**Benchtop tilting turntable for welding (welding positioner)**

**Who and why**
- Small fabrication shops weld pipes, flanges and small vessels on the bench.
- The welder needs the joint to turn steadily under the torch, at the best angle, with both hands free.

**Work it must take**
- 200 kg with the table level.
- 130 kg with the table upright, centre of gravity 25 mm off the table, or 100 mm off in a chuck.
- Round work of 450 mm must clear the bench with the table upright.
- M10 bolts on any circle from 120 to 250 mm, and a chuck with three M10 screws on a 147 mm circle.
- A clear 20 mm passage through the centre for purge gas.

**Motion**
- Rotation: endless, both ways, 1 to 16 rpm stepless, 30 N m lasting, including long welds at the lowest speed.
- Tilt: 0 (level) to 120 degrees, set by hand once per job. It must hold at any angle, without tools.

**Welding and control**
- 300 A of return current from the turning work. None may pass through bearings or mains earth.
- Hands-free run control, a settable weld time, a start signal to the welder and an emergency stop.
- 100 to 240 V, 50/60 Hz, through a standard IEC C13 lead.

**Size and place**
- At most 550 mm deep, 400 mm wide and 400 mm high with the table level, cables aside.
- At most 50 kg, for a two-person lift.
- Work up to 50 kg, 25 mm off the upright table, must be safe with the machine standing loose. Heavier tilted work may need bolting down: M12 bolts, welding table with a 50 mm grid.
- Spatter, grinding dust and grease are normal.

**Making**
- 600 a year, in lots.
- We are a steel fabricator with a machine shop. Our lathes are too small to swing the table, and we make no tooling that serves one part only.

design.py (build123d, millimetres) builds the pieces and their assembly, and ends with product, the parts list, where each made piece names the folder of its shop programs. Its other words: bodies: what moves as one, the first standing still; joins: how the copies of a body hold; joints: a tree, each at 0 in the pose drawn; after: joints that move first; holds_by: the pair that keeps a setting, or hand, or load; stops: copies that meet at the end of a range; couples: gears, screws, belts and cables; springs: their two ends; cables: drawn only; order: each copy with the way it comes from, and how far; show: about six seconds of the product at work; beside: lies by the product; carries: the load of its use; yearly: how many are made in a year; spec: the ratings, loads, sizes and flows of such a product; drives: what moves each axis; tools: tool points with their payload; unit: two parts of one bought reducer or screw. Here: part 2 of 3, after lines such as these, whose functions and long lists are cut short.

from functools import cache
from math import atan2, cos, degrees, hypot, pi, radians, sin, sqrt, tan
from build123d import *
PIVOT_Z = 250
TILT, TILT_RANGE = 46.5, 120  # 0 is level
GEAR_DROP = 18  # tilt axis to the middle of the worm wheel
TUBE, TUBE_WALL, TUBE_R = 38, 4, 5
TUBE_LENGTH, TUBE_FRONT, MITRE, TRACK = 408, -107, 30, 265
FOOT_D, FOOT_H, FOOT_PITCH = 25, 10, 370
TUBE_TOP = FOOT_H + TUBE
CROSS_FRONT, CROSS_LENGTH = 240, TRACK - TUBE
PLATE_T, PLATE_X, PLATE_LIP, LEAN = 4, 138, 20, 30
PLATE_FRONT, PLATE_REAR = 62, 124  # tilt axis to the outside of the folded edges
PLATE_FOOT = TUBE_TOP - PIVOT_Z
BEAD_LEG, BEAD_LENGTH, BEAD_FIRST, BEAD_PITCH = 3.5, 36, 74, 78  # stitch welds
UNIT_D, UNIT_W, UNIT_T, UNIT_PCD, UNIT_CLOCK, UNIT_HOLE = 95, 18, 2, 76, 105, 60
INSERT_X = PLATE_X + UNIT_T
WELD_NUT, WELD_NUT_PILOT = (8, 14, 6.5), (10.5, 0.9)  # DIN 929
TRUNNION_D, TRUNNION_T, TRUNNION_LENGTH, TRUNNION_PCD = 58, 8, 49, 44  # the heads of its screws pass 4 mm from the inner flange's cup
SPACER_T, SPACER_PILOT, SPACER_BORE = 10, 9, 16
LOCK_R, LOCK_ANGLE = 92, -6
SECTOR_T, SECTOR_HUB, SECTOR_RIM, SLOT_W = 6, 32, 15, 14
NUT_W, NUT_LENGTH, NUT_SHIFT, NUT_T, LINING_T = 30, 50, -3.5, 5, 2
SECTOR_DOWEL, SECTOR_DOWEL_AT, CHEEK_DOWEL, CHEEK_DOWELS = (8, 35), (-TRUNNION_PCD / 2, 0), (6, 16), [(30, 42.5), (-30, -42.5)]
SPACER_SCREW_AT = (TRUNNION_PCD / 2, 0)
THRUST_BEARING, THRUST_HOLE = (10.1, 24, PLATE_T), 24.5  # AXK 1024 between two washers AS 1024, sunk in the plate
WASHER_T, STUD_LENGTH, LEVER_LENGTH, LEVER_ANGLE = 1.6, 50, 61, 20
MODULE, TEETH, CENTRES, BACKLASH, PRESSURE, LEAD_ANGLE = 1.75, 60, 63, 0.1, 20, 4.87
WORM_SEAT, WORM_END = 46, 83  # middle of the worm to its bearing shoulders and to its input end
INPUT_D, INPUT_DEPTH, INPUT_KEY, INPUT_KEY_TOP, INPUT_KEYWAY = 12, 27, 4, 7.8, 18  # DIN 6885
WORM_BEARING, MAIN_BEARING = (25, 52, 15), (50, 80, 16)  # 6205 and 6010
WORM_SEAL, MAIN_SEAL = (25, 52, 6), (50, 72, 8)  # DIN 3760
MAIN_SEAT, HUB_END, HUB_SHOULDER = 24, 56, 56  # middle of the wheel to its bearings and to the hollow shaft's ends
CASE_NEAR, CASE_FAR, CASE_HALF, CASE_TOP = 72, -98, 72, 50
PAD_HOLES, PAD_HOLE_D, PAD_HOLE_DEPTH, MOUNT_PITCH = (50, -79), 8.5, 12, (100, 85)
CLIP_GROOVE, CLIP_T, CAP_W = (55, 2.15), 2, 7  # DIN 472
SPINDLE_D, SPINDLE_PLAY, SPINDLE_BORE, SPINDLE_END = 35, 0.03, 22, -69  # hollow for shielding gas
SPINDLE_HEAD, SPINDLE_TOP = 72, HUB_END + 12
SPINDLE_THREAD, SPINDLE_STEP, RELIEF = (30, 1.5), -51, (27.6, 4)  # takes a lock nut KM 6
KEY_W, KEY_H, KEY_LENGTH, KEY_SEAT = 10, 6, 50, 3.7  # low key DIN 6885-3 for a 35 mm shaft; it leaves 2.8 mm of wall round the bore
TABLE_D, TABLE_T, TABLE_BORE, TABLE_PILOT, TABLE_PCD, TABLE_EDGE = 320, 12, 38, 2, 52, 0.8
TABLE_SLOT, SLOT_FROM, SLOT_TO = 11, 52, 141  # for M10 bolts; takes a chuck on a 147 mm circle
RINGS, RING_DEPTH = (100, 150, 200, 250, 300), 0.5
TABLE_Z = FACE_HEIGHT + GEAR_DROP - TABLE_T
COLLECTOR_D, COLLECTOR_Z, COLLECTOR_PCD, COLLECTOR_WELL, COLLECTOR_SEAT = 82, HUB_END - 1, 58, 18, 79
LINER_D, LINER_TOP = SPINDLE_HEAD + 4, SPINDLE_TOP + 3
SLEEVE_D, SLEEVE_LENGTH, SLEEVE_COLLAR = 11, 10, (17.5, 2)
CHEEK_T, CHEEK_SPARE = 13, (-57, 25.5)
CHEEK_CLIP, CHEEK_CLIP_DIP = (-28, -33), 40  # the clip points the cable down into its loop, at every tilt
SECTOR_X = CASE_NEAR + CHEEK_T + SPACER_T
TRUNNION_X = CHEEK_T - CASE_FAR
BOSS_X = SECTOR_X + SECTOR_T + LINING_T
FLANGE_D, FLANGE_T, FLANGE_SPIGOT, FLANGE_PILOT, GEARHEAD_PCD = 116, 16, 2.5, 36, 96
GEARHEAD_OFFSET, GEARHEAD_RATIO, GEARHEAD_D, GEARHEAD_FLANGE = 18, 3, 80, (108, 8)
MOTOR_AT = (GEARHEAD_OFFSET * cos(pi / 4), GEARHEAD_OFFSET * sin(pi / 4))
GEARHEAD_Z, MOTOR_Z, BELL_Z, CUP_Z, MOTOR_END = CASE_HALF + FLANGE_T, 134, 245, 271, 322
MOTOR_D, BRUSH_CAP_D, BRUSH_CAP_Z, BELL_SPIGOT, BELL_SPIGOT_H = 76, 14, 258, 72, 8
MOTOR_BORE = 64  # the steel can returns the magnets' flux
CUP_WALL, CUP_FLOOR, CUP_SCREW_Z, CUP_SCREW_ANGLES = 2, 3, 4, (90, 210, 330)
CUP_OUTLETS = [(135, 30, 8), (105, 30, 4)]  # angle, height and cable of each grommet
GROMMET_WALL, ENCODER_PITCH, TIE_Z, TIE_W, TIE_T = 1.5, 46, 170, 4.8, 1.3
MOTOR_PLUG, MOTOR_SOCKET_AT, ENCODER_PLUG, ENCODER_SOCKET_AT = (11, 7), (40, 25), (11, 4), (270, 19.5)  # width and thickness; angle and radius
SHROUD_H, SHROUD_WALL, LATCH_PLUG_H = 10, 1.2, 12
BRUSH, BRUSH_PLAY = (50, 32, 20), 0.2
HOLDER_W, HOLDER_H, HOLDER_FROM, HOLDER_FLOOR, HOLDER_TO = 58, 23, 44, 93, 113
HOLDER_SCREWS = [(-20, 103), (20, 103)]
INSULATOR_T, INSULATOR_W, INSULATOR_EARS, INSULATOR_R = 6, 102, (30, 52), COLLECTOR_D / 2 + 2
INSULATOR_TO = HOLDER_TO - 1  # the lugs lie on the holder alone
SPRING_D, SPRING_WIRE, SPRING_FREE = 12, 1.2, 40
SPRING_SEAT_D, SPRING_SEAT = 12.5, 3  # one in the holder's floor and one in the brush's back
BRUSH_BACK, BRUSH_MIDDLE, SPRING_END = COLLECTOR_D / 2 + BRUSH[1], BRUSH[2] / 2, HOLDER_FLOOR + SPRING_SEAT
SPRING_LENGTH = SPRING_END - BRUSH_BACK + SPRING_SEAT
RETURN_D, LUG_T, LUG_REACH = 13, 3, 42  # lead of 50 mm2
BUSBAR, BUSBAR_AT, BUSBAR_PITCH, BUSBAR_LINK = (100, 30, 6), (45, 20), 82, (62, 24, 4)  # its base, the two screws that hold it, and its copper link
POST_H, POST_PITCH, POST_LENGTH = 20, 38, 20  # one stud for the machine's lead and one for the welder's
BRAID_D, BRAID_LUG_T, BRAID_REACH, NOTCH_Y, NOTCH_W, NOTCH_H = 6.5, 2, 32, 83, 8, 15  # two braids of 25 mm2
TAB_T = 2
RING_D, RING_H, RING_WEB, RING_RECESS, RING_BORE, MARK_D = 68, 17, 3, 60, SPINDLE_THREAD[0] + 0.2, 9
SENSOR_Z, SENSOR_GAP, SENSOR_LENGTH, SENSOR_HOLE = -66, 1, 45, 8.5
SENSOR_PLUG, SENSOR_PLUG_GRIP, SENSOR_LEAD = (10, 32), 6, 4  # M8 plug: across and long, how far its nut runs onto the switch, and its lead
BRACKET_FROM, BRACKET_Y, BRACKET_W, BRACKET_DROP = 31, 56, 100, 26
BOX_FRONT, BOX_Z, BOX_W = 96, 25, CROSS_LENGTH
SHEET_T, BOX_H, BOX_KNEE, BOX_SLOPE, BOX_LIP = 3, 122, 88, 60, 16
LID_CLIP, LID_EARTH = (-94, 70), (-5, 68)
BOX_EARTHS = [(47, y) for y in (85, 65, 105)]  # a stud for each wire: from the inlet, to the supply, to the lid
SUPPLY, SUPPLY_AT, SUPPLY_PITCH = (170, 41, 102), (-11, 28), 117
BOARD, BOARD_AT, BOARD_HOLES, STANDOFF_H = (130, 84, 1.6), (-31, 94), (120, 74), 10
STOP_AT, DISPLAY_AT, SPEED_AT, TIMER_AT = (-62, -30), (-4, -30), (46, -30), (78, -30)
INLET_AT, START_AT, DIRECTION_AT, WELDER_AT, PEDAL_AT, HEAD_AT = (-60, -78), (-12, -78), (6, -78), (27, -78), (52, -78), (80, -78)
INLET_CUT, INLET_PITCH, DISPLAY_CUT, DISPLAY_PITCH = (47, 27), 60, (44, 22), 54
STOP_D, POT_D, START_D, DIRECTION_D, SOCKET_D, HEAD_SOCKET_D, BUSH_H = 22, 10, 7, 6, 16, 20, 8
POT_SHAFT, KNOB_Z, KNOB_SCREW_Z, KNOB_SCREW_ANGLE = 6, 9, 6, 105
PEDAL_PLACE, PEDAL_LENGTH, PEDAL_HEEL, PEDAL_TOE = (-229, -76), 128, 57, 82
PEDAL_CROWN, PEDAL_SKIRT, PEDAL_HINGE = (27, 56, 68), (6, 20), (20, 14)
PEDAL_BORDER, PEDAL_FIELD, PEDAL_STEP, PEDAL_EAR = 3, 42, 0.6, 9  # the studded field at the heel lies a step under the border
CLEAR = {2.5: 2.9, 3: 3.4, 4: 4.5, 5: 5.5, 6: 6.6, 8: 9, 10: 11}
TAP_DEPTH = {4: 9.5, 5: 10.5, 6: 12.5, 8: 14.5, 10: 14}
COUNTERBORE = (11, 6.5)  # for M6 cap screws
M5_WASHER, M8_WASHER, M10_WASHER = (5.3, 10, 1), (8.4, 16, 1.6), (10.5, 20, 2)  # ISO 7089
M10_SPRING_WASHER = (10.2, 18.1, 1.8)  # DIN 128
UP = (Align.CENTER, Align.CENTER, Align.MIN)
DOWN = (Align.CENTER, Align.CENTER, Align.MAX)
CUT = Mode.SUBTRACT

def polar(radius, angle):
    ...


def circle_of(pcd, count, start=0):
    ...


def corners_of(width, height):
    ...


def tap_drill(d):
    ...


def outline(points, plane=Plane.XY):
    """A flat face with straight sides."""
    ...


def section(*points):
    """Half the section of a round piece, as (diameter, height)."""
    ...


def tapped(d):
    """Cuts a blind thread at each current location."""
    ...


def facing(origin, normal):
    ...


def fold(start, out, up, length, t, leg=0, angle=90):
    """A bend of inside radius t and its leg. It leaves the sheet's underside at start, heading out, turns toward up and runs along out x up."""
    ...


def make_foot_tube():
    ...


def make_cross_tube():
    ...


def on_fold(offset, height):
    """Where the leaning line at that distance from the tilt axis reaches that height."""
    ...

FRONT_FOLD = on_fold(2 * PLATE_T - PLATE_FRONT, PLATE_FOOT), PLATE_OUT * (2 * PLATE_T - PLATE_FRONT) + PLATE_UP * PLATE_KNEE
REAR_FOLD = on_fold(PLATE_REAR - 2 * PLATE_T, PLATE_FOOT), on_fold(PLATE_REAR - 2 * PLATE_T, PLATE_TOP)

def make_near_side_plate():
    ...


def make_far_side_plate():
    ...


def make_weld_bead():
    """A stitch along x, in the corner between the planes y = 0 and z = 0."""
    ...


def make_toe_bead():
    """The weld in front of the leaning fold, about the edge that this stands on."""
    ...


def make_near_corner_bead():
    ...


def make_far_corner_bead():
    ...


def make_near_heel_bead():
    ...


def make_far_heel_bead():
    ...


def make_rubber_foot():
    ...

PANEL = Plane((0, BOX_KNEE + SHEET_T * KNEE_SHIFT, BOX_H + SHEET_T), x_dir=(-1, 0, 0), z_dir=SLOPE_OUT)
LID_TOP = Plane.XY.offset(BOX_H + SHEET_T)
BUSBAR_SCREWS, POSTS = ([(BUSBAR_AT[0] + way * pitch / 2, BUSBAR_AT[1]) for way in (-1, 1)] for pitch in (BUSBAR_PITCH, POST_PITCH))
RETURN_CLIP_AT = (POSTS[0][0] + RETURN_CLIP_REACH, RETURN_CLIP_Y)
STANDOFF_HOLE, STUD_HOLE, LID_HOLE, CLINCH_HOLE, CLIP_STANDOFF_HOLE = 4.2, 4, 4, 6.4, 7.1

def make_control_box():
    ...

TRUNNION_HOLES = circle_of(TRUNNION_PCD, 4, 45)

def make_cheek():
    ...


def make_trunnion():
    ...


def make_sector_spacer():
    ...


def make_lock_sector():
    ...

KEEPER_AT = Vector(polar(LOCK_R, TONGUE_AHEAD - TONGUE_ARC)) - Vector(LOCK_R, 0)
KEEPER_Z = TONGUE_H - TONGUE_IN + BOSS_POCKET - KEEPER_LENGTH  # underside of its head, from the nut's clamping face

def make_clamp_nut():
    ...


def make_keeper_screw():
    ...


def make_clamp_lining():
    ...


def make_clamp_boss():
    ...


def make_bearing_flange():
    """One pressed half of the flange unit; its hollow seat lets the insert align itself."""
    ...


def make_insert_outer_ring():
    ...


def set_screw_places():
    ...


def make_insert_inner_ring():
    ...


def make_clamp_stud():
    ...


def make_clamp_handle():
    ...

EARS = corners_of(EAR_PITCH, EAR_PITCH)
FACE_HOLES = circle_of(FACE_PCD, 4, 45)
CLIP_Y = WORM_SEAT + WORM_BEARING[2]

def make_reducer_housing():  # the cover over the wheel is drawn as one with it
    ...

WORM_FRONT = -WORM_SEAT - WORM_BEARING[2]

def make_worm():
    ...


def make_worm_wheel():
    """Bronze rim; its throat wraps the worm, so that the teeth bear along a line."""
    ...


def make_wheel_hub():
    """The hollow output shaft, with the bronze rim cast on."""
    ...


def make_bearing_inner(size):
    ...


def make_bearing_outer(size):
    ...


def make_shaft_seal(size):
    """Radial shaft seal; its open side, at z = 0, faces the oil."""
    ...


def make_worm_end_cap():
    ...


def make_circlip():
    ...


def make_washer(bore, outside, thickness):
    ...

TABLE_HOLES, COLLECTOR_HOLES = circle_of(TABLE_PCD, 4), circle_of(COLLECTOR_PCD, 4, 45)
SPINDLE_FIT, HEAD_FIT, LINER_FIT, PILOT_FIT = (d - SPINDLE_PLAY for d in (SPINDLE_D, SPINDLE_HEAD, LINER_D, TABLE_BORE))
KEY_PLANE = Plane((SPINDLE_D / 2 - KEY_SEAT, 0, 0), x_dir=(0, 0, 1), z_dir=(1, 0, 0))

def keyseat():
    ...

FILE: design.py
@cache
def make_spindle():
    thread, relief_end = SPINDLE_THREAD[0], SPINDLE_STEP - RELIEF[1]
    with BuildPart() as spindle:
        revolve(section((SPINDLE_BORE, SPINDLE_END), (thread - 2.4, SPINDLE_END), (thread, SPINDLE_END + 1.2), (thread, relief_end), (RELIEF[0], relief_end),
                        (RELIEF[0], SPINDLE_STEP), (SPINDLE_FIT - 2, SPINDLE_STEP), (SPINDLE_FIT, SPINDLE_STEP + 1), (SPINDLE_FIT, HUB_END), (HEAD_FIT - 1, HUB_END),
                        (HEAD_FIT, HUB_END + 0.5), (HEAD_FIT, SPINDLE_TOP - 0.8), (HEAD_FIT - 1.6, SPINDLE_TOP), (SPINDLE_BORE, SPINDLE_TOP)), Axis.Z)
        extrude(KEY_PLANE * keyseat(), KEY_H, mode=CUT)
        with Locations(COLLECTOR_HOLES):
            Hole(8 / 2)  # M8
    return spindle.part


@cache
def make_spindle_insulator():
    """A cap over the spindle's head; it also centres the collector."""
    with BuildPart() as cap:
        revolve(section((SPINDLE_HEAD + 1, COLLECTOR_Z), (LINER_FIT, COLLECTOR_Z), (LINER_FIT, LINER_TOP - 0.8), (LINER_FIT - 1.6, LINER_TOP), (SPINDLE_BORE, LINER_TOP),
                        (SPINDLE_BORE, SPINDLE_TOP), (SPINDLE_HEAD, SPINDLE_TOP), (SPINDLE_HEAD, COLLECTOR_Z + 0.5)), Axis.Z)
        with Locations(COLLECTOR_HOLES):
            Hole(SLEEVE_D / 2)
    return cap.part


@cache
def make_collector():
    top = TABLE_Z + TABLE_PILOT
    with BuildPart() as collector:
        revolve(section((LINER_D + 1, COLLECTOR_Z), (COLLECTOR_D - 1, COLLECTOR_Z), (COLLECTOR_D, COLLECTOR_Z + 0.5), (COLLECTOR_D, TABLE_Z - 0.5), (COLLECTOR_D - 1, TABLE_Z),
                        (PILOT_FIT, TABLE_Z), (PILOT_FIT, top - 0.4), (PILOT_FIT - 0.8, top), (SPINDLE_BORE, top), (SPINDLE_BORE, LINER_TOP), (LINER_D, LINER_TOP),
                        (LINER_D, COLLECTOR_Z + 0.5)), Axis.Z)
        with Locations(Plane.XY.offset(TABLE_Z)):
            with Locations(COLLECTOR_HOLES):
                CounterBoreHole(SLEEVE_D / 2, COLLECTOR_WELL / 2, TABLE_Z - COLLECTOR_SEAT)
            with Locations(TABLE_HOLES):
                tapped(6)
    return collector.part


@cache
def make_insulating_bush():
    bore, shank = 8.2, SLEEVE_D - 0.2
    with BuildPart() as bush:
        revolve(section((bore, -SLEEVE_LENGTH), (shank, -SLEEVE_LENGTH), (shank, 0), (SLEEVE_COLLAR[0], 0), SLEEVE_COLLAR, (bore, SLEEVE_COLLAR[1])), Axis.Z)
    return bush.part


@cache
def make_spindle_key():
    with BuildPart() as key:
        extrude(keyseat(), KEY_H)
    return key.part


@cache
def make_spindle_nut():
    with BuildPart() as nut:
        revolve(section((SPINDLE_THREAD[0], 0), (38, 0), (45, 2), (45, 7), (SPINDLE_THREAD[0], 7)), Axis.Z)
        with PolarLocations(45 / 2, 4, 45):
            Box(4, 5, 14, mode=CUT)
    return nut.part


SLOT_ANGLES = (90, 210, 330)


def table_slot():
    with BuildSketch() as slot:
        SlotCenterPoint(((SLOT_FROM + SLOT_TO) / 2, 0), (SLOT_TO, 0), TABLE_SLOT)
    return slot.sketch


@cache
def make_faceplate():
    rim, e = TABLE_D - 2 * TABLE_EDGE, TABLE_EDGE
    with BuildPart() as table:
        revolve(section((TABLE_BORE + 2 * e, 0), (rim, 0), (TABLE_D, e), (TABLE_D, TABLE_T - e), (rim, TABLE_T), (TABLE_BORE + 1, TABLE_T), (TABLE_BORE, TABLE_T - 0.5),
                        (TABLE_BORE, e)), Axis.Z)
        for d in RINGS:
            revolve(section((d - 2 * RING_DEPTH, TABLE_T), (d, TABLE_T - RING_DEPTH), (d + 2 * RING_DEPTH, TABLE_T)), Axis.Z, mode=CUT)
        with BuildSketch():
            with PolarLocations(0, len(SLOT_ANGLES), SLOT_ANGLES[0]):
                add(table_slot())
        extrude(amount=TABLE_T, mode=CUT)
        with Locations([(x, y, TABLE_T) for x, y in TABLE_HOLES]):
            CounterBoreHole(CLEAR[6] / 2, COUNTERBORE[0] / 2, COUNTERBORE[1])
    return table.part


# ---------------------------------------------------------------- motor

GEARHEAD_HOLES = [(MOTOR_AT[0] + x, MOTOR_AT[1] + y) for x, y in circle_of(GEARHEAD_PCD, 4)]
SPIGOT_FIT = WORM_BEARING[1] - 0.06


@cache
def make_motor_flange():
    with BuildPart() as flange:
        with Locations(MOTOR_AT):
            Cylinder(FLANGE_D / 2, FLANGE_T, align=UP)
        revolve(section((0, 0), (0, -FLANGE_SPIGOT), (SPIGOT_FIT - 1.2, -FLANGE_SPIGOT), (SPIGOT_FIT, 0.6 - FLANGE_SPIGOT), (SPIGOT_FIT, 0)), Axis.Z)
        revolve(section((0, -FLANGE_SPIGOT), (FLANGE_PILOT, -FLANGE_SPIGOT), (FLANGE_PILOT, FLANGE_T - 0.5), (FLANGE_PILOT + 1, FLANGE_T), (0, FLANGE_T)), Axis.Z, mode=CUT)
        with Locations([(x, y, FLANGE_T) for x, y in EARS]):
            CounterBoreHole(CLEAR[6] / 2, COUNTERBORE[0] / 2, COUNTERBORE[1])
        with Locations(GEARHEAD_HOLES):
            Hole(6 / 2)  # M6
    return flange.part


GEARHEAD_LENGTH, PINION_D = MOTOR_Z - GEARHEAD_Z, 2 * GEARHEAD_OFFSET / (1 + GEARHEAD_RATIO)
MOTOR_LENGTH, BELL_LENGTH, CUP_LENGTH = BELL_Z - MOTOR_Z, CUP_Z - BELL_Z, MOTOR_END - CUP_Z


@cache
def make_gearhead_case():
    with BuildPart() as case:
        with Locations(MOTOR_AT):
            Cylinder(GEARHEAD_FLANGE[0] / 2, GEARHEAD_FLANGE[1], align=UP)
            Cylinder(GEARHEAD_D / 2, GEARHEAD_LENGTH, align=UP)
        Cylinder((FLANGE_PILOT - 0.04) / 2, 3, align=DOWN)
        with Locations((*MOTOR_AT, 16)):
            Cylinder(GEARHEAD_D / 2 - 5, GEARHEAD_LENGTH, align=UP, mode=CUT)
        Hole((INPUT_D + 3.06) / 2)
        with Locations(GEARHEAD_HOLES):
            Hole(CLEAR[6] / 2)
    return case.part


@cache
def make_gearhead_output():
    shaft, gear, tip = INPUT_D - 0.02, PINION_D * GEARHEAD_RATIO - 0.4, WORM_END - INPUT_DEPTH + 2 - GEARHEAD_Z
    with BuildPart() as output:
        revolve(section((0, tip), (shaft - 1, tip), (shaft, tip + 0.5), (shaft, -4.2), (20, -4.2), (20, -3.05), (INPUT_D + 3, -3.05), (INPUT_D + 3, 16.05), (gear, 16.05), (gear, 36), (0, 36)), Axis.Z)
        with BuildSketch(Plane((0, 0, WORM_END - INPUT_KEYWAY / 2 - GEARHEAD_Z), x_dir=(0, 0, 1), z_dir=(1, 0, 0))):
            SlotOverall(INPUT_KEYWAY - 4, INPUT_KEY - 0.03)
        extrude(amount=INPUT_KEY_TOP - 0.3)
    return output.part


@cache
def make_motor_case():
    with BuildPart() as case:
        revolve(section((10.06, 0), (MOTOR_D, 0), (MOTOR_D, MOTOR_LENGTH - 0.3), (MOTOR_D - 0.6, MOTOR_LENGTH), (MOTOR_BORE, MOTOR_LENGTH), (MOTOR_BORE, 10), (10.06, 10)), Axis.Z)
        for angle in (25, 205):  # ferrite magnets
            revolve(section((53, 22), (MOTOR_BORE, 22), (MOTOR_BORE, 97), (53, 97)).rotate(Axis.Z, angle), Axis.Z, 130)
    return case.part


def cup_screw_places(z):
    return [facing((*polar(MOTOR_D / 2, angle), z + CUP_SCREW_Z), polar(1, angle)) for angle in CUP_SCREW_ANGLES]


BRUSH_CAPS = [facing((0, way * (MOTOR_D / 2 - 3), BRUSH_CAP_Z - BELL_Z), (0, way, 0)) for way in (-1, 1)]


def socket_place(angle, radius):
    return Pos(*polar(radius, angle)) * Rot(0, 0, angle - 90)


def plug_body(size, play=0):
    """A cut corner keys the plug, and a barb on its outer side latches it."""
    width, depth = size[0] + play, size[1] + play
    with BuildPart() as body:
        with BuildSketch() as plan:
            Rectangle(width, depth)
            chamfer(plan.vertices().group_by(Axis.X)[0].sort_by(Axis.Y)[0], 1.5)
        extrude(amount=LATCH_PLUG_H)
        extrude(outline([(depth / 2, 3), (depth / 2 + 0.6, 5), (depth / 2 + 0.6, 6), (depth / 2, 6)], Plane.YZ), 2 + play, both=True)
    return body.part


def shroud(size):
    with BuildPart() as socket:
        Box(size[0] + 2 * SHROUD_WALL, size[1] + 2 * SHROUD_WALL, SHROUD_H, align=UP)
        with Locations((0, 0, SHROUD_WALL)):
            add(plug_body(size, 0.1), mode=CUT)
    return socket.part


@cache
def make_latch_plug(size):
    return plug_body(size)


@cache
def make_motor_end_bell():
    top, spigot = BELL_LENGTH + BELL_SPIGOT_H, BELL_SPIGOT - 0.1
    with BuildPart() as bell:
        revolve(section((54, 0), (MOTOR_D - 0.6, 0), (MOTOR_D, 0.3), (MOTOR_D, BELL_LENGTH - 0.3), (MOTOR_D - 0.6, BELL_LENGTH), (spigot, BELL_LENGTH), (spigot, top - 0.5),
                        (spigot - 1, top), (8.06, top), (8.06, BELL_LENGTH - 2), (54, BELL_LENGTH - 2)), Axis.Z)
        with Locations(BRUSH_CAPS):
            Cylinder(BRUSH_CAP_D / 2 + 1, 4, align=UP, mode=CUT)
            Box(8, 8, 12, align=DOWN, mode=CUT)
        with Locations(cup_screw_places(BELL_LENGTH)):
            Cylinder(2.5 / 2, 8, align=DOWN, mode=CUT)  # M2.5
        with Locations([(way * ENCODER_PITCH / 2, 0, top) for way in (-1, 1)]):
            Cylinder(3 / 2, 7, align=DOWN, mode=CUT)  # M3
        with Locations(Pos(0, 0, top) * socket_place(*MOTOR_SOCKET_AT)):
            add(shroud(MOTOR_PLUG))
    return bell.part


@cache
def make_motor_brush():
    """Carbon brush with its slotted cap."""
    with BuildPart() as brush:
        Cylinder(BRUSH_CAP_D / 2, 3.5, align=UP)
        chamfer(brush.edges().sort_by(Axis.Z)[-1], 0.6)
        with Locations((0, 0, 3.5)):
            Box(9, 1.6, 1.5, align=DOWN, mode=CUT)
        Box(8, 8, MOTOR_D / 2 - 3 - 12.05, align=DOWN)
    return brush.part


@cache
def make_motor_armature():
    commutator, end = BRUSH_CAP_Z - MOTOR_Z, CUP_Z + BELL_SPIGOT_H + 14 - MOTOR_Z
    with BuildPart() as armature:
        revolve(section((0, -28), (PINION_D - 0.4, -28), (PINION_D - 0.4, -8), (10, -8), (10, 10.05), (14, 10.05), (14, 14), (42, 16), (44, 26), (52, 26), (52, 93), (44, 93),
                        (42, 105), (14, 108), (14, commutator - 9), (24, commutator - 9), (24, commutator + 8), (12, commutator + 8), (12, commutator + 10.95),
                        (8, commutator + 10.95), (8, end), (0, end)), Axis.Z)
    return armature.part


@cache
def make_encoder_body():
    with BuildPart() as body:
        with BuildSketch():
            SlotOverall(ENCODER_PITCH + 8, 10)
        extrude(amount=2.5)
        Cylinder(17, 18, align=UP)
        with Locations(socket_place(*ENCODER_SOCKET_AT)):
            add(shroud(ENCODER_PLUG))
        with Locations((0, 0, 2.5)):
            Cylinder(14, 13.5, align=UP, mode=CUT)
        Cylinder(5, 3, align=UP, mode=CUT)
        with Locations([(way * ENCODER_PITCH / 2, 0) for way in (-1, 1)]):
            Hole(CLEAR[3] / 2)
    return body.part


@cache
def make_encoder_disc():
    with BuildPart() as disc:
        revolve(section((8.03, 3), (13, 3), (13, 9), (26, 9), (26, 9.6), (13, 9.6), (13, 13), (8.03, 13)), Axis.Z)
    return disc.part


def outlet_place(angle, height, _cable):
    return facing((*polar(MOTOR_D / 2 - CUP_WALL / 2, angle), height), polar(1, angle))


@cache
def make_encoder_cover():
    with BuildPart() as cup:
        Cylinder(MOTOR_D / 2, CUP_LENGTH, align=UP)
        chamfer(cup.edges().sort_by(Axis.Z)[-1], 1)
        Cylinder(BELL_SPIGOT / 2, CUP_LENGTH - CUP_FLOOR, align=UP, mode=CUT)
        with Locations(cup_screw_places(0)):
            Cylinder(CLEAR[2.5] / 2, 2 * CUP_WALL, align=DOWN, mode=CUT)
        for outlet in CUP_OUTLETS:
            with Locations(outlet_place(*outlet)):
                Cylinder(outlet[2] / 2 + GROMMET_WALL, 4 * CUP_WALL, mode=CUT)
    return cup.part


@cache
def make_grommet(cable):
    neck, inside, outside = cable + 2 * GROMMET_WALL, -CUP_WALL / 2 - 0.4, CUP_WALL / 2
    with BuildPart() as grommet:
        revolve(section((cable, inside - 1.5), (neck + 1.5, inside - 1.5), (neck + 3, inside), (neck, inside), (neck, outside), (neck + 3, outside),
                        (neck + 2, outside + 2), (cable, outside + 2)), Axis.Z)
    return grommet.part


TIED = [polar((MOTOR_D + d) / 2, angle) for angle, _, d in CUP_OUTLETS]


@cache
def make_cable_tie():
    """It runs round the motor and over both leads."""
    with BuildPart() as tie:
        for grow, mode in ((TIE_T, Mode.ADD), (0, CUT)):
            with BuildSketch():
                Circle(MOTOR_D / 2 + grow)
                for place, (_, _, d) in zip(TIED, CUP_OUTLETS):
                    SlotCenterPoint(Vector(place) / 2, place, d + 2 * grow)
            extrude(amount=TIE_W / 2, both=True, mode=mode)
    return tie.part


# ---------------------------------------------------------------- welding return and reference switch

INSULATOR_HOLES = BRACKET_SCREWS = FACE_HOLES[:2]
CHANNEL_W, CHANNEL_H, CHANNEL_R = BRUSH[0] + 2 * BRUSH_PLAY, BRUSH[2] + BRUSH_PLAY, 4.5


def insulator_outline():
    with BuildSketch() as plate:
        Polygon(*[(way * x / 2, y) for way in (1, -1) for x, y in [*((INSULATOR_W, y) for y in INSULATOR_EARS), (HOLDER_W, INSULATOR_TO)][::way]], align=None)
        Circle(INSULATOR_R, mode=CUT)
        fillet(plate.vertices(), 4)
    return plate.sketch


@cache
def make_brush_plate():
    with BuildPart() as plate:
        extrude(insulator_outline(), INSULATOR_T, (0, 0, 1))
        with Locations(INSULATOR_HOLES):
            Hole(CLEAR[8] / 2)
        with Locations(HOLDER_SCREWS):
            Hole(CLEAR[5] / 2)
    return plate.part


def brush_channel():
    with BuildSketch() as channel:
        with Locations((0, HOLDER_FLOOR)):
            RectangleRounded(CHANNEL_W, HOLDER_FLOOR - HOLDER_FROM + 2 * CHANNEL_R, CHANNEL_R, align=(Align.CENTER, Align.MAX))
    return channel.sketch


@cache
def make_brush_holder():
    with BuildPart() as holder:
        with Locations((0, HOLDER_FROM)):
            Box(HOLDER_W, HOLDER_TO - HOLDER_FROM, HOLDER_H, align=(Align.CENTER, Align.MIN, Align.MIN))
        extrude(brush_channel(), CHANNEL_H, mode=CUT)
        with Locations((0, NOTCH_Y)):
            Box(HOLDER_W, NOTCH_W, NOTCH_H, align=UP, mode=CUT)
        with Locations([facing((x, y, 0), (0, 0, -1)) for x, y in HOLDER_SCREWS]):
            tapped(5)
        with Locations(facing((0, HOLDER_FLOOR, BRUSH_MIDDLE), (0, -1, 0))):
            Cylinder(SPRING_SEAT_D / 2, SPRING_SEAT, align=DOWN, mode=CUT)
        with Locations(facing((0, HOLDER_TO, BRUSH_MIDDLE), (0, 1, 0))):
            Cylinder(10 / 2, TAP_DEPTH[10], align=DOWN, mode=CUT)  # M10
            Cylinder(tap_drill(10) / 2, HOLDER_TO - HOLDER_FLOOR, align=DOWN, mode=CUT)
    return holder.part


@cache
def make_earthing_brush():
    with BuildPart() as brush:
        Box(BRUSH[0], BRUSH_BACK, BRUSH[2], align=(Align.CENTER, Align.MIN, Align.MIN))
        Hole(COLLECTOR_D / 2)
        with Locations(facing((0, BRUSH_BACK, BRUSH_MIDDLE), (0, 1, 0))):
            Cylinder(SPRING_SEAT_D / 2, SPRING_SEAT, align=DOWN, mode=CUT)
    return brush.part


@cache
def make_brush_spring():
    with BuildPart() as spring:
        Cylinder(SPRING_D / 2, SPRING_LENGTH, align=UP)
        Hole(SPRING_D / 2 - SPRING_WIRE)
    return spring.part


@cache
def make_cable_lug(bolt, cable, t, reach):
    """Tube lug: its palm lies on z = 0 and its barrel points along x."""
    with BuildPart() as lug:
        with BuildSketch():
            SlotCenterPoint((reach / 4, 0), (0, 0), 2 * bolt)
        extrude(amount=t)
        with Locations(Pos(reach, 0, cable / 2 + 1) * Rot(0, 90, 0)):
            Cylinder(cable / 2 + 1, reach / 2 + 2, align=DOWN)
            Cylinder(cable / 2, reach / 2 - 3, align=DOWN, mode=CUT)
        Hole(bolt * 1.06 / 2)
    return lug.part


@cache
def make_return_terminal():
    """Busbar: two studs through a copper link, on a moulded base that two screws keep from turning."""
    with BuildPart() as busbar:
        with BuildSketch():
            RectangleRounded(*BUSBAR[:2], 6)
            with GridLocations(BUSBAR_PITCH, 0, 2, 1):
                Circle(CLEAR[5] / 2, mode=CUT)
        extrude(amount=BUSBAR[2])
        with BuildSketch():
            RectangleRounded(BUSBAR_LINK[0] + 4, BUSBAR[1], 3)
        extrude(amount=POST_H - BUSBAR_LINK[2])
        with Locations((0, 0, POST_H)):
            Box(*BUSBAR_LINK, align=DOWN)
            with GridLocations(POST_PITCH, 0, 2, 1):
                Cylinder(10 / 2, POST_LENGTH, align=UP)  # M10
    return busbar.part


TAB_FOLD, BRACKET_ROOT = 2 * TAB_T, BRACKET_Y - TAB_T
MARK_AT = (RING_D / 2, 0, SENSOR_Z + HUB_END)


@cache
def make_reference_ring():
    """Smooth all round, so that it catches no finger; the switch reads the one hole in its rim."""
    with BuildPart() as ring:
        revolve(section((RING_BORE, 0), (RING_D - 1, 0), (RING_D, -0.5), (RING_D, 0.5 - RING_H), (RING_D - 1, -RING_H), (RING_RECESS + 1, -RING_H),
                        (RING_RECESS, 0.5 - RING_H), (RING_RECESS, -RING_WEB), (RING_BORE, -RING_WEB)), Axis.Z)
        with Locations(facing(MARK_AT, (1, 0, 0))):
            Cylinder(MARK_D / 2, RING_D - RING_RECESS, align=DOWN, mode=CUT)
    return ring.part


@cache
def make_sensor_bracket():
    with BuildPart() as bracket:
        with Locations((0, BRACKET_FROM)):
            Box(BRACKET_W, BRACKET_ROOT - BRACKET_FROM, TAB_T, align=(Align.CENTER, Align.MIN, Align.MAX))
        add(fold((BRACKET_W / 2, BRACKET_ROOT, 0), (0, 1, 0), (0, 0, -1), BRACKET_W, TAB_T, BRACKET_DROP - TAB_FOLD))
        with Locations(BRACKET_SCREWS):
            Hole(CLEAR[8] / 2)
        with Locations(facing((0, BRACKET_Y, SENSOR_Z + CASE_TOP), (0, 1, 0))):
            Hole(SENSOR_HOLE / 2, 2 * TAB_T)
    return bracket.part


@cache
def make_reference_switch():
    with BuildPart() as switch:
        Cylinder(8 / 2, SENSOR_LENGTH, align=UP)  # M8 x 1
    return switch.part


@cache
def make_switch_plug():
    d, length = SENSOR_PLUG
    with BuildPart() as plug:
        revolve(section((8, -SENSOR_PLUG_GRIP), (d, -SENSOR_PLUG_GRIP), (d, 3), (d - 1, 3), (d - 1, length / 2), (6, length - SENSOR_PLUG_GRIP),
                        (SENSOR_LEAD, length - SENSOR_PLUG_GRIP), (SENSOR_LEAD, 0), (8, 0)), Axis.Z)
    return plug.part


# ---------------------------------------------------------------- bought electrical parts

@cache
def make_power_supply():
    length, width, height = SUPPLY
    with BuildPart() as supply:
        Box(length, width, height, align=UP)
        with Locations((length / 2, -width / 2 + 6, 0)):
            Box(14, width, height, align=(Align.MAX, Align.MIN, Align.MIN), mode=CUT)
        with Locations((length / 2 - 7, -width / 2 + 6, height / 2)):
            Box(12, 13, 67, align=(Align.CENTER, Align.MIN, Align.CENTER))
        with Locations(facing((-10, width / 2, height / 2), (0, 1, 0))), GridLocations(12, 12, 6, 9):
            Cylinder(3, 1, align=DOWN, mode=CUT)
        with Locations([(way * SUPPLY_PITCH / 2, 0) for way in (-1, 1)]):
            Cylinder(3 / 2, 6, align=UP, mode=CUT)  # M3
    return supply.part


def flanged_unit(cut, pitch, depth):
    with BuildPart() as unit:
        with BuildSketch():
            RectangleRounded(pitch + 9, cut[1] + 6, 3)
            with Locations((pitch / 2, 0), (-pitch / 2, 0)):
                Circle(CLEAR[3] / 2, mode=CUT)
        extrude(amount=3)
        with BuildSketch():
            RectangleRounded(*cut, 1.5)
        extrude(amount=-depth)
    return unit.part


@cache
def make_mains_inlet():
    with BuildPart() as inlet:
        add(flanged_unit(INLET_CUT, INLET_PITCH, 42))
        with BuildSketch(Plane.XY.offset(3)) as mouth:  # IEC 60320 C14
            with Locations((-13, 0)):
                Rectangle(16.5, 24.5)
                chamfer(mouth.vertices().group_by(Axis.X)[0], 4.5)
            with Locations((-11, 7), (-11, -7), (-15, 0)):
                Rectangle(4, 2, mode=CUT)
        extrude(amount=-16, mode=CUT)
        with Locations((2, 0, 3)):
            Box(8, 22, 1, align=UP)  # fuse drawer
        with Locations((15, 0, 3)):
            Box(11, 18, 5, rotation=(10, 0, 0))  # rocker
    return inlet.part


@cache
def make_display():
    with BuildPart() as display:
        add(flanged_unit(DISPLAY_CUT, DISPLAY_PITCH, 16))
        with Locations((0, 0, 3)):
            Box(DISPLAY_CUT[0] - 4, DISPLAY_CUT[1] - 6, 0.6, align=DOWN, mode=CUT)
    return display.part


@cache
def make_stop_button():
    with BuildPart() as button:
        revolve(section((0, -42), (STOP_D - 2, -42), (STOP_D - 2, -12), (STOP_D, -12), (STOP_D, 0), (29, 0), (29, 10), (20, 10), (20, 16), (38, 16), (38, 22), (30, 27), (0, 29)), Axis.Z)
    return button.part


@cache
def make_potentiometer():
    with BuildPart() as pot:
        revolve(section((0, -12), (24, -12), (24, 0), (POT_D, 0), (POT_D, BUSH_H), (POT_SHAFT + 0.06, BUSH_H), (POT_SHAFT + 0.06, -6), (0, -6)), Axis.Z)
    return pot.part


@cache
def make_potentiometer_shaft():
    with BuildPart() as shaft:
        revolve(section((0, -5.95), (POT_SHAFT, -5.95), (POT_SHAFT, 19.5), (POT_SHAFT - 1, 20), (0, 20)), Axis.Z)
    return shaft.part


KNOB_SCREW = facing((*polar(POT_SHAFT / 2 + 5, KNOB_SCREW_ANGLE), KNOB_SCREW_Z), polar(1, KNOB_SCREW_ANGLE))


@cache
def make_knob():
    bore = POT_SHAFT + 0.06
    with BuildPart() as knob:
        revolve(section((bore, 0), (24, 0), (24, 2), (19, 3), (17, 15), (0, 15), (0, 11), (bore, 11)), Axis.Z)
        with Locations(KNOB_SCREW):
            Cylinder(3 / 2, 12, mode=CUT)  # M3
        with Locations((0, 0, 4)), PolarLocations(10, 12):
            Cylinder(1.6, 12, align=UP, mode=CUT)
    return knob.part


@cache
def make_socket(d):
    """Keyed round socket: its thread takes the panel nut behind and the plug's ring in front."""
    with BuildPart() as socket:
        revolve(section((0, -15), (d - 5, -15), (d - 5, -9), (d, -9), (d, 0), (d + 3, 0), (d + 3, 2), (d, 2), (d, 8), (d - 3.5, 8), (d - 3.5, 0), (0, 0)), Axis.Z)
        with Locations((0, d / 2 - 2, 0)):
            Box(1.6, 1.6, 8, align=UP)
    return socket.part


PLUG_LENGTH = 38


@cache
def make_plug(d):
    with BuildPart() as plug:
        revolve(section((0, 0.5), (d - 3.7, 0.5), (d - 3.7, 8), (d, 8), (d, 2.5), (d + 3, 2.5), (d + 3, 11), (d - 1, 11), (d - 1, 26), (d - 6, 32), (d - 6, PLUG_LENGTH),
                        (0, PLUG_LENGTH)), Axis.Z)
        with Locations((0, d / 2 - 2, 0)):
            Box(2, 2, 8, align=UP, mode=CUT)
    return plug.part


@cache
def make_direction_switch():
    with BuildPart() as switch:
        Box(13, 8, 15, align=DOWN)
        revolve(section((0, 0), (DIRECTION_D, 0), (DIRECTION_D, BUSH_H), (2.6, BUSH_H), (3.2, BUSH_H + 9), (2, BUSH_H + 10), (0, BUSH_H + 10)), Axis.Z)
    return switch.part


@cache
def make_start_button():
    with BuildPart() as button:
        revolve(section((0, -15), (10, -15), (10, 0), (START_D, 0), (START_D, BUSH_H), (4.5, BUSH_H), (4.5, BUSH_H + 5), (0, BUSH_H + 5)), Axis.Z)
    return button.part


CABLE_D, CLIP_REACH, CLIP_FOOT = 8, 12, 1.6


@cache
def make_cable_clip(cable=CABLE_D, wall=0.8, width=10, reach=CLIP_REACH, screw=3):
    """P-clip: its foot lies on z = 0 and the cable runs along x."""
    with BuildPart() as clip:
        with Locations((0, reach / 2 - 3)):
            Box(width, reach + 6, CLIP_FOOT, align=UP)
        with Locations(Pos(0, reach, cable / 2 + wall) * Rot(0, 90, 0)):
            Cylinder(cable / 2 + wall, width)
            Hole(cable / 2)
        Hole(CLEAR[screw] / 2)
    return clip.part


# ---------------------------------------------------------------- foot switch

def pedal_plan(inset, z=0):
    with BuildSketch(Plane.XY.offset(z)) as plan:
        heel, toe = PEDAL_HEEL / 2 - inset, PEDAL_TOE / 2 - inset
        Polygon((heel, inset), (toe - 3, PEDAL_LENGTH * 0.45), (toe, PEDAL_LENGTH - inset), (-toe, PEDAL_LENGTH - inset), (3 - toe, PEDAL_LENGTH * 0.45), (-heel, inset), align=None)
        fillet(plan.vertices().group_by(Axis.Y)[1], 150)
        fillet(plan.vertices().group_by(Axis.Y)[0], 13 - inset)
        fillet(plan.vertices().group_by(Axis.Y)[-1], max(6 - inset, 1))
    return plan.sketch


def pedal_crown(rise=0):
    return Edge.make_three_point_arc(*[(0, PEDAL_LENGTH * k / 2 + k - 1, z + rise) for k, z in enumerate(PEDAL_CROWN)])


def pedal_side(rise, skirt):
    crown = pedal_crown(rise)
    return Face(Wire([crown, *Wire.make_polygon([crown @ 1, (0, PEDAL_LENGTH + 1, skirt[1]), (0, PEDAL_HINGE[0], skirt[0]), (0, -1, skirt[0]), crown @ 0], close=False).edges()]))


PEDAL_PIN = facing((0, *PEDAL_HINGE), (1, 0, 0))


def tread_places(rows, pitch):
    """Rows across the crown, each given as its share of the length and its count."""
    crown = pedal_crown()
    return [Plane(crown @ share, x_dir=(1, 0, 0), z_dir=crown @ share - crown.arc_center).location * Pos(pitch * (k - (count - 1) / 2), 0)
            for share, count in rows for k in range(count)]


@cache
def make_pedal_treadle():
    diamond = Pos(0, 0, -0.8) * Solid.extrude(outline([(4.2, 0), (0, 7), (-4.2, 0), (0, -7)]), (0, 0, 2))
    with BuildPart() as treadle:
        extrude(pedal_plan(0), 2 * PEDAL_CROWN[2], (0, 0, 1))
        extrude(pedal_side(0, PEDAL_SKIRT), PEDAL_TOE, both=True, mode=Mode.INTERSECT)
        fillet(treadle.faces().filter_by(GeomType.CYLINDER).sort_by(SortBy.AREA)[-1].edges(), 2.5)
        with BuildPart(mode=CUT):
            extrude(pedal_plan(2.5), 2 * PEDAL_CROWN[2], (0, 0, 1))
            extrude(pedal_side(-3, (0, 0)), PEDAL_TOE, both=True, mode=Mode.INTERSECT)
        with Locations(PEDAL_PIN):
            Hole(2.1)
        with BuildPart(mode=CUT):
            with Locations(tread_places([(0.44 + 0.066 * row, 7 + row % 2) for row in range(9)], 10.5)):
                add(diamond)
            extrude(pedal_plan(PEDAL_BORDER), 2 * PEDAL_CROWN[2], (0, 0, 1), mode=Mode.INTERSECT)
        with BuildPart(mode=CUT):
            extrude(pedal_plan(PEDAL_BORDER), 2 * PEDAL_CROWN[2], (0, 0, 1))
            split(bisect_by=Plane.XZ.offset(-PEDAL_FIELD))
            extrude(pedal_side(-PEDAL_STEP, (0, 0)), PEDAL_TOE, both=True, mode=CUT)
        with Locations(tread_places([(0.07 + 0.04 * row, count) for row, count in enumerate((8, 9, 10, 9, 10, 11, 10))], 5.5)):
            Box(2, 2, 1.6, rotation=(0, 0, 45))
    return treadle.part


@cache
def make_pedal_base():
    with BuildPart() as base:
        extrude(pedal_plan(1, 2), 2, (0, 0, 1))
        with Locations([(way * x, y) for way in (-1, 1) for x, y in ((15, 12), (24, PEDAL_LENGTH - 16))]):
            Cylinder(10, 2, align=UP)
        with BuildSketch(Plane.XY.offset(1)):  # ear for a floor screw
            SlotCenterPoint((0, 0), (0, -PEDAL_EAR / 2), 2 * PEDAL_EAR)
            with Locations((0, -PEDAL_EAR / 2)):
                Circle(CLEAR[4] / 2, mode=CUT)
        extrude(amount=3)
        with Locations((0, PEDAL_HINGE[0], 4)):
            Box(PEDAL_HEEL - 3, 10, PEDAL_HINGE[1], align=UP)
        with Locations(PEDAL_PIN):
            Cylinder(2, PEDAL_HEEL + 9)
        with Locations((0, PEDAL_LENGTH - 32, 4)):
            Box(30, 50, 22, align=UP)  # micro switch and cord grip
    return base.part


# ---------------------------------------------------------------- fasteners

def key_socket(across, top, depth):
    return Pos(0, 0, top - depth) * Solid.extrude(outline(circle_of(across / cos(pi / 6), 6)), (0, 0, depth))


@cache
def make_cap_screw(d, length):
    head, key = {3: (5.5, 2.5), 4: (7, 3), 5: (8.5, 4), 6: (10, 5), 8: (13, 6)}[d]
    with BuildPart() as screw:
        revolve(section((0, -length), (d - 1, -length), (d, 0.5 - length), (d, 0), (head, 0), (head, 0.9 * d), (0.9 * head, d), (0, d)), Axis.Z)
        add(key_socket(key, d, 0.55 * d), mode=CUT)
    return screw.part


@cache
def make_button_screw(d, length):
    head, height, key = {2.5: (4.7, 1.3, 1.5), 3: (5.7, 1.65, 2), 4: (7.6, 2.2, 2.5), 8: (14, 4.4, 5)}[d]
    with BuildPart() as screw:
        with BuildSketch(Plane.XZ):
            with BuildLine():
                Polyline((0.22 * head, height), (0, height), (0, -length), (d / 2 - 0.4, -length), (d / 2, 0.4 - length), (d / 2, 0), (head / 2, 0), (head / 2, 0.15 * height))
                RadiusArc((0.22 * head, height), (head / 2, 0.15 * height), 0.55 * head)
            make_face()
        revolve(axis=Axis.Z)
        add(key_socket(key, height, 0.6 * height), mode=CUT)
    return screw.part


@cache
def make_set_screw(d, length):
    with BuildPart() as screw:
        revolve(section((0, -length), (0.8 * d, -length), (d, 0.1 * d - length), (d, 0), (0, 0)), Axis.Z)
        add(key_socket(d / 2, 0, 2), mode=CUT)
    return screw.part


@cache
def make_nut(d, across, height):
    with BuildPart() as nut:
        with BuildSketch():
            RegularPolygon(across / 2, 6, major_radius=False)
            Circle(d / 2, mode=CUT)
        extrude(amount=height)
    return nut.part

@cache
def make_weld_nut():
    with BuildPart() as nut:
        add(make_nut(*WELD_NUT))
        Cylinder(WELD_NUT_PILOT[0] / 2 - 0.1, WELD_NUT_PILOT[1], align=DOWN)
        Hole(WELD_NUT[0] / 2)
    return nut.part


@cache
def make_clinch_nut():
    with BuildPart() as nut:
        revolve(section((5, -0.9), (CLINCH_HOLE, -0.9), (CLINCH_HOLE, 0), (8.7, 0), (8.7, 2), (5, 2)), Axis.Z)  # M5
    return nut.part


@cache
def make_lug_bolt():
    with BuildPart() as bolt:
        add(make_nut(8, 16, 6.4))
        Cylinder(10 / 2, 6.4, align=UP)
        Cylinder(10 / 2, 20, align=DOWN)
    return bolt.part


@cache
def make_dowel(d, length):
    with BuildPart() as dowel:
        Cylinder(d / 2, length, align=UP)
        chamfer(dowel.edges().filter_by(GeomType.CIRCLE), d / 10)
    return dowel.part


@cache
def make_earth_stud():
    with BuildPart() as stud:
        Cylinder(STUD_HOLE / 2, 12, align=UP)
    return stud.part


# ---------------------------------------------------------------- places

FLIP = Rot(180, 0, 0)
NEAR, FAR = Plane.YZ.location, Plane((0, 0, 0), x_dir=(0, -1, 0), z_dir=(-1, 0, 0)).location
PIVOT = Pos(0, 0, PIVOT_Z)
HEAD = PIVOT * Rot(TILT, 0, 0)
GEAR = HEAD * Pos(0, 0, -GEAR_DROP)
WORM = GEAR * Pos(-CENTRES, 0) * Rot(-90, 0, 0)
MOTOR = WORM * Pos(*MOTOR_AT)
LOCK = PIVOT * NEAR * Pos(*polar(LOCK_R, LOCK_ANGLE))
CLAMP = LOCK * Rot(0, 0, LOCK_ANGLE)
CHEEKS = [GEAR * NEAR * Pos(0, 0, CASE_NEAR), GEAR * FAR * Pos(0, 0, -CASE_FAR)]
UNITS = [PIVOT * NEAR * Pos(0, 0, INSERT_X) * Rot(0, 0, UNIT_CLOCK), PIVOT * FAR * Pos(0, 0, INSERT_X) * Rot(0, 0, 180 - UNIT_CLOCK)]
INSERTS = [HEAD * side * Pos(0, 0, INSERT_X) for side in (NEAR, FAR)]
TUBES = [Pos(way * TRACK / 2, TUBE_FRONT + TUBE_LENGTH / 2, FOOT_H + TUBE / 2) for way in (1, -1)]
FEET = [tube * Pos(0, way * FOOT_PITCH / 2, -TUBE / 2) for tube in TUBES for way in (-1, 1)]
BOX = Pos(0, BOX_FRONT, BOX_Z)
LID, REAR = BOX * LID_TOP.location, BOX * PANEL.location
PCB = BOX * Pos(*BOARD_AT, STANDOFF_H)
PSU = BOX * Pos(*SUPPLY_AT, SHEET_T)
HOLDER = GEAR * Pos(0, 0, CASE_TOP + INSULATOR_T)
HOLDER_BACK = HOLDER * Pos(0, HOLDER_TO, BRUSH_MIDDLE) * Rot(-90, 0, 0)
BRAID_LUGS = [HOLDER_BACK * Pos(0, 0, k * BRAID_LUG_T) * Rot(0, 0, 180 * k) for k in range(2)]
HOLDER_LUG = HOLDER_BACK * Pos(0, 0, 2 * BRAID_LUG_T) * Rot(0, 0, 90)
POST_LUG = LID * Pos(*POSTS[0], POST_H + LUG_T) * Rot(0, 0, 90) * FLIP
POST_SEATS = [LID * Pos(*post, POST_H + lug) for post, lug in zip(POSTS, (LUG_T, 0))]
RETURN_CLIP = LID * Pos(*RETURN_CLIP_AT, STANDOFF_H - SHEET_T) * Rot(0, 0, 90)
SENSOR = GEAR * Pos(0, 0, SENSOR_Z) * Rot(-90, 0, 0)
ENCODER = MOTOR * Pos(0, 0, CUP_Z + BELL_SPIGOT_H)
OUTLETS = [MOTOR * Pos(0, 0, CUP_Z) * outlet_place(*outlet) for outlet in CUP_OUTLETS]
CLIPS = [CHEEKS[1] * Pos(*CHEEK_CLIP, CHEEK_T) * Rot(0, 0, -CHEEK_CLIP_DIP), LID * Pos(*LID_CLIP) * Rot(0, 0, 90)]
EARTHS = [*[BOX * Pos(*place) for place in BOX_EARTHS], LID * Pos(*LID_EARTH) * FLIP]
POTS = [REAR * Pos(*place, -SHEET_T) for place in (SPEED_AT, TIMER_AT)]
SOCKETS = [REAR * Pos(*place) for place in (PEDAL_AT, WELDER_AT)]
PEDAL = Pos(*PEDAL_PLACE)
BEADS = [Pos(way * x, BEAD_FIRST + k * BEAD_PITCH, TUBE_TOP) * Rot(0, 0, -90 * way * side)
         for way in (1, -1) for x, side in ((PLATE_X, 1), (PLATE_X - PLATE_T, -1)) for k in range(3)]
TOES = [Pos(way * (PLATE_X - PLATE_LIP / 2 - PLATE_T), on_fold(-PLATE_FRONT, PLATE_FOOT).X, TUBE_TOP) for way in (1, -1)]
CORNERS, HEELS = ([Pos(way * (PLATE_X - 2 * PLATE_T), line[0].X, TUBE_TOP) for way in (1, -1)] for line in (FRONT_FOLD, REAR_FOLD))
MOTOR_SOCKET, ENCODER_SOCKET = (ENCODER * socket_place(*place) * Pos(0, 0, SHROUD_WALL) for place in (MOTOR_SOCKET_AT, ENCODER_SOCKET_AT))
SENSOR_SOCKET = SENSOR * Pos(0, 0, RING_D / 2 + SENSOR_GAP + SENSOR_LENGTH)
TIE = MOTOR * Pos(0, 0, TIE_Z)


def up(z):
    return Pos(0, 0, z)


if __name__ == "__main__":
    assembly = Compound(children=[
        *[place * make_foot_tube() for place in TUBES],  # Foot tube
        Pos(0, CROSS_FRONT + TUBE / 2, FOOT_H + TUBE / 2) * Rot(0, 0, 90) * make_cross_tube(),  # Cross tube-1
        PIVOT * NEAR * up(PLATE_X) * make_near_side_plate(),  # Near side plate-1
        PIVOT * FAR * up(PLATE_X) * make_far_side_plate(),  # Far side plate-1
        CLAMP * up(BOSS_X) * make_clamp_boss(),  # Clamp boss-1
        BOX * make_control_box(),  # Control box-1
        *[place * make_weld_bead() for place in BEADS],  # Weld bead
        *[place * make_toe_bead() for place in TOES],  # Toe weld bead
        CORNERS[0] * make_near_corner_bead(),  # Near corner weld bead-1
        CORNERS[1] * make_far_corner_bead(),  # Far corner weld bead-1
        HEELS[0] * make_near_heel_bead(),  # Near heel weld bead-1
        HEELS[1] * make_far_heel_bead(),  # Far heel weld bead-1
        *[place * make_rubber_foot() for place in FEET],  # Rubber foot
        *[place * up(-5) * FLIP * make_button_screw(4, 12) for place in FEET],  # Foot screw

        *[unit * side * make_bearing_flange() for unit in UNITS for side in (FLIP, Pos())],  # Bearing flange
        *[unit * make_insert_outer_ring() for unit in UNITS],  # Pivot bearing outer ring
        *[place * make_insert_inner_ring() for place in INSERTS],  # Pivot bearing inner ring
        *[insert * place * make_set_screw(6, 5) for insert in INSERTS for place in set_screw_places()],  # Pivot set screw
        *[unit * Pos(x, y, UNIT_T) * make_button_screw(8, 16) for unit in UNITS for x, y in circle_of(UNIT_PCD, 3)],  # Flange screw
        *[unit * Rot(0, 0, 120 * k) * Pos(UNIT_PCD / 2, 0, -UNIT_T - PLATE_T) * FLIP * Rot(0, 0, 30) * make_weld_nut() for unit in UNITS for k in range(3)],  # Flange nut
        CLAMP * up(SECTOR_X - LINING_T) * make_clamp_nut(),  # Clamp nut-1
        CLAMP * Pos(KEEPER_AT) * up(SECTOR_X - LINING_T + KEEPER_Z) * FLIP * make_keeper_screw(),  # Keeper screw-1
        *[CLAMP * up(x - LINING_T) * make_clamp_lining() for x in (SECTOR_X, BOSS_X)],  # Clamp lining
        LOCK * up(PLATE_X - PLATE_T) * make_washer(*THRUST_BEARING),  # Clamp thrust bearing-1
        LOCK * up(PLATE_X) * make_washer(10.5, 18, WASHER_T),  # Clamp washer-1
        LOCK * up(PLATE_X + WASHER_T) * make_clamp_stud(),  # Clamp stud-1
        LOCK * up(PLATE_X + WASHER_T) * Rot(0, 0, LEVER_ANGLE) * make_clamp_handle(),  # Clamp handle-1

        *[place * make_cheek() for place in CHEEKS],  # Cheek
        *[cheek * Pos(x, y, CHEEK_T - COUNTERBORE[1]) * make_cap_screw(6, 16) for cheek in CHEEKS for x, y in corners_of(*MOUNT_PITCH)],  # Cheek screw
        *[HEAD * NEAR * up(x) * make_sector_spacer() for x in (SECTOR_X - SPACER_T, SECTOR_X + SECTOR_T)],  # Sector spacer
        HEAD * NEAR * Pos(*SPACER_SCREW_AT, SECTOR_X - COUNTERBORE[1]) * make_cap_screw(6, 16),  # Spacer screw-1
        HEAD * NEAR * up(SECTOR_X) * make_lock_sector(),  # Lock sector-1
        *[CHEEKS[0] * Pos(x, y, -CHEEK_DOWEL[1] / 2) * make_dowel(*CHEEK_DOWEL) for x, y in CHEEK_DOWELS],  # Cheek dowel
        HEAD * NEAR * Pos(*SECTOR_DOWEL_AT, TRUNNION_X - 1 - SECTOR_DOWEL[1]) * make_dowel(*SECTOR_DOWEL),  # Sector dowel-1
        *[HEAD * side * up(TRUNNION_X) * make_trunnion() for side in (NEAR, FAR)],  # Trunnion
        *[HEAD * NEAR * Pos(x, y, TRUNNION_X + TRUNNION_T) * make_cap_screw(8, 45) for x, y in TRUNNION_HOLES],  # Sector screw
        *[HEAD * FAR * Pos(x, y, TRUNNION_X + TRUNNION_T) * make_cap_screw(8, 20) for x, y in TRUNNION_HOLES],  # Trunnion screw

        GEAR * make_reducer_housing(),  # Reducer housing-1
        WORM * make_worm(),  # Worm-1
        *[WORM * up(z) * make_bearing_inner(WORM_BEARING) for z in (WORM_FRONT, WORM_SEAT)],  # Worm bearing inner ring
        *[WORM * up(z) * make_bearing_outer(WORM_BEARING) for z in (WORM_FRONT, WORM_SEAT)],  # Worm bearing outer ring
        *[WORM * side * up(CLIP_Y) * make_circlip() for side in (FLIP, Pos())],  # Worm circlip
        WORM * up(0.6 - CASE_HALF) * make_worm_end_cap(),  # Worm end cap-1
        WORM * up(CLIP_Y + CLIP_GROOVE[1]) * make_shaft_seal(WORM_SEAL),  # Input seal-1
        GEAR * make_worm_wheel(),  # Worm wheel-1
        GEAR * make_wheel_hub(),  # Wheel hub-1
        *[GEAR * up(z) * make_bearing_inner(MAIN_BEARING) for z in (-MAIN_SEAT - MAIN_BEARING[2], MAIN_SEAT)],  # Main bearing inner ring
        *[GEAR * up(z) * make_bearing_outer(MAIN_BEARING) for z in (-MAIN_SEAT - MAIN_BEARING[2], MAIN_SEAT)],  # Main bearing outer ring
        *[GEAR * side * up(CASE_TOP - 1 - MAIN_SEAL[2]) * make_shaft_seal(MAIN_SEAL) for side in (FLIP, Pos())],  # Output seal

        GEAR * make_spindle(),  # Spindle-1
        GEAR * KEY_PLANE.location * make_spindle_key(),  # Spindle key-1
        GEAR * up(-HUB_END) * make_reference_ring(),  # Reference ring-1
        GEAR * up(-HUB_END - RING_WEB - 7) * make_spindle_nut(),  # Spindle nut-1
        GEAR * make_spindle_insulator(),  # Spindle insulator-1
        GEAR * make_collector(),  # Collector-1
        *[GEAR * Pos(x, y, COLLECTOR_SEAT) * make_insulating_bush() for x, y in COLLECTOR_HOLES],  # Insulating bush
        *[GEAR * Pos(x, y, COLLECTOR_SEAT + SLEEVE_COLLAR[1]) * make_washer(*M8_WASHER) for x, y in COLLECTOR_HOLES],  # Collector washer
        *[GEAR * Pos(x, y, COLLECTOR_SEAT + SLEEVE_COLLAR[1] + M8_WASHER[2]) * make_cap_screw(8, 25) for x, y in COLLECTOR_HOLES],  # Collector screw, thread lock
        GEAR * up(TABLE_Z) * make_faceplate(),  # Faceplate-1
        *[GEAR * Pos(x, y, TABLE_Z + TABLE_T - COUNTERBORE[1]) * make_cap_screw(6, 16) for x, y in TABLE_HOLES],  # Faceplate screw, thread lock

        WORM * up(CASE_HALF) * make_motor_flange(),  # Motor flange-1
        *[WORM * Pos(x, y, GEARHEAD_Z - COUNTERBORE[1]) * make_cap_screw(6, 20) for x, y in EARS],  # Motor flange screw
        WORM * up(GEARHEAD_Z) * make_gearhead_case(),  # Gearhead case-1
        WORM * up(GEARHEAD_Z) * make_gearhead_output(),  # Gearhead output-1
        *[WORM * Pos(x, y, GEARHEAD_Z + GEARHEAD_FLANGE[1]) * make_cap_screw(6, 20) for x, y in GEARHEAD_HOLES],  # Gearhead screw
        MOTOR * up(MOTOR_Z) * make_motor_case(),  # Motor stator-1
        MOTOR * up(MOTOR_Z) * make_motor_armature(),  # Motor rotor-1
        MOTOR * up(BELL_Z) * make_motor_end_bell(),  # Motor end bell-1
        *[MOTOR * up(BELL_Z) * place * make_motor_brush() for place in BRUSH_CAPS],  # Motor brush cap
        ENCODER * make_encoder_body(),  # Encoder body-1
        ENCODER * make_encoder_disc(),  # Encoder disc-1
        *[ENCODER * Pos(way * ENCODER_PITCH / 2, 0, 2.5) * make_button_screw(3, 8) for way in (-1, 1)],  # Encoder screw
        MOTOR_SOCKET * make_latch_plug(MOTOR_PLUG),  # Motor plug-1
        ENCODER_SOCKET * make_latch_plug(ENCODER_PLUG),  # Encoder plug-1
        MOTOR * up(CUP_Z) * make_encoder_cover(),  # Encoder cover-1
        *[MOTOR * place * make_button_screw(2.5, 6) for place in cup_screw_places(CUP_Z)],  # Encoder cover screw
        OUTLETS[0] * make_grommet(CUP_OUTLETS[0][2]),  # Head cable grommet-1
        OUTLETS[1] * make_grommet(CUP_OUTLETS[1][2]),  # Sensor cable grommet-1
        TIE * make_cable_tie(),  # Cable tie-1

        GEAR * up(CASE_TOP) * make_brush_plate(),  # Brush plate-1
        *[HOLDER * Pos(x, y) * make_washer(*M8_WASHER) for x, y in INSULATOR_HOLES],  # Brush plate washer
        *[HOLDER * Pos(x, y, M8_WASHER[2]) * make_cap_screw(8, 20) for x, y in INSULATOR_HOLES],  # Brush plate screw, thread lock
        HOLDER * make_brush_holder(),  # Brush holder-1
        *[HOLDER * Pos(x, y, -INSULATOR_T) * FLIP * make_washer(*M5_WASHER) for x, y in HOLDER_SCREWS],  # Brush holder washer
        *[HOLDER * Pos(x, y, -INSULATOR_T - M5_WASHER[2]) * FLIP * make_cap_screw(5, 16) for x, y in HOLDER_SCREWS],  # Brush holder screw, thread lock
        HOLDER * make_earthing_brush(),  # Earthing brush-1
        HOLDER * Pos(0, SPRING_END, BRUSH_MIDDLE) * Rot(90, 0, 0) * make_brush_spring(),  # Brush spring-1
        *[place * make_cable_lug(10, BRAID_D, BRAID_LUG_T, BRAID_REACH) for place in BRAID_LUGS],  # Braid lug
        *[place * make_cable_lug(10, RETURN_D, LUG_T, LUG_REACH) for place in (HOLDER_LUG, POST_LUG)],  # Return lug
        *[place * make_washer(*M10_WASHER) for place in (HOLDER_LUG * up(LUG_T), *POST_SEATS)],  # Lug washer
        HOLDER_LUG * up(LUG_T + M10_WASHER[2]) * make_lug_bolt(),  # Lug bolt-1
        LID * Pos(*BUSBAR_AT) * make_return_terminal(),  # Return terminal-1
        *[place * up(M10_WASHER[2]) * make_washer(*M10_SPRING_WASHER) for place in POST_SEATS],  # Terminal spring washer
        *[place * up(M10_WASHER[2] + M10_SPRING_WASHER[2]) * make_nut(10, 16, 8.4) for place in POST_SEATS],  # Terminal nut
        *[LID * Pos(x, y, BUSBAR[2]) * make_cap_screw(5, 12) for x, y in BUSBAR_SCREWS],  # Terminal screw
        *[LID * Pos(x, y, -SHEET_T) * FLIP * make_clinch_nut() for x, y in BUSBAR_SCREWS],  # Terminal clinch nut
        RETURN_CLIP * up(-STANDOFF_H) * make_washer(5, CLIP_STANDOFF_HOLE, STANDOFF_H),  # Return clip standoff-1
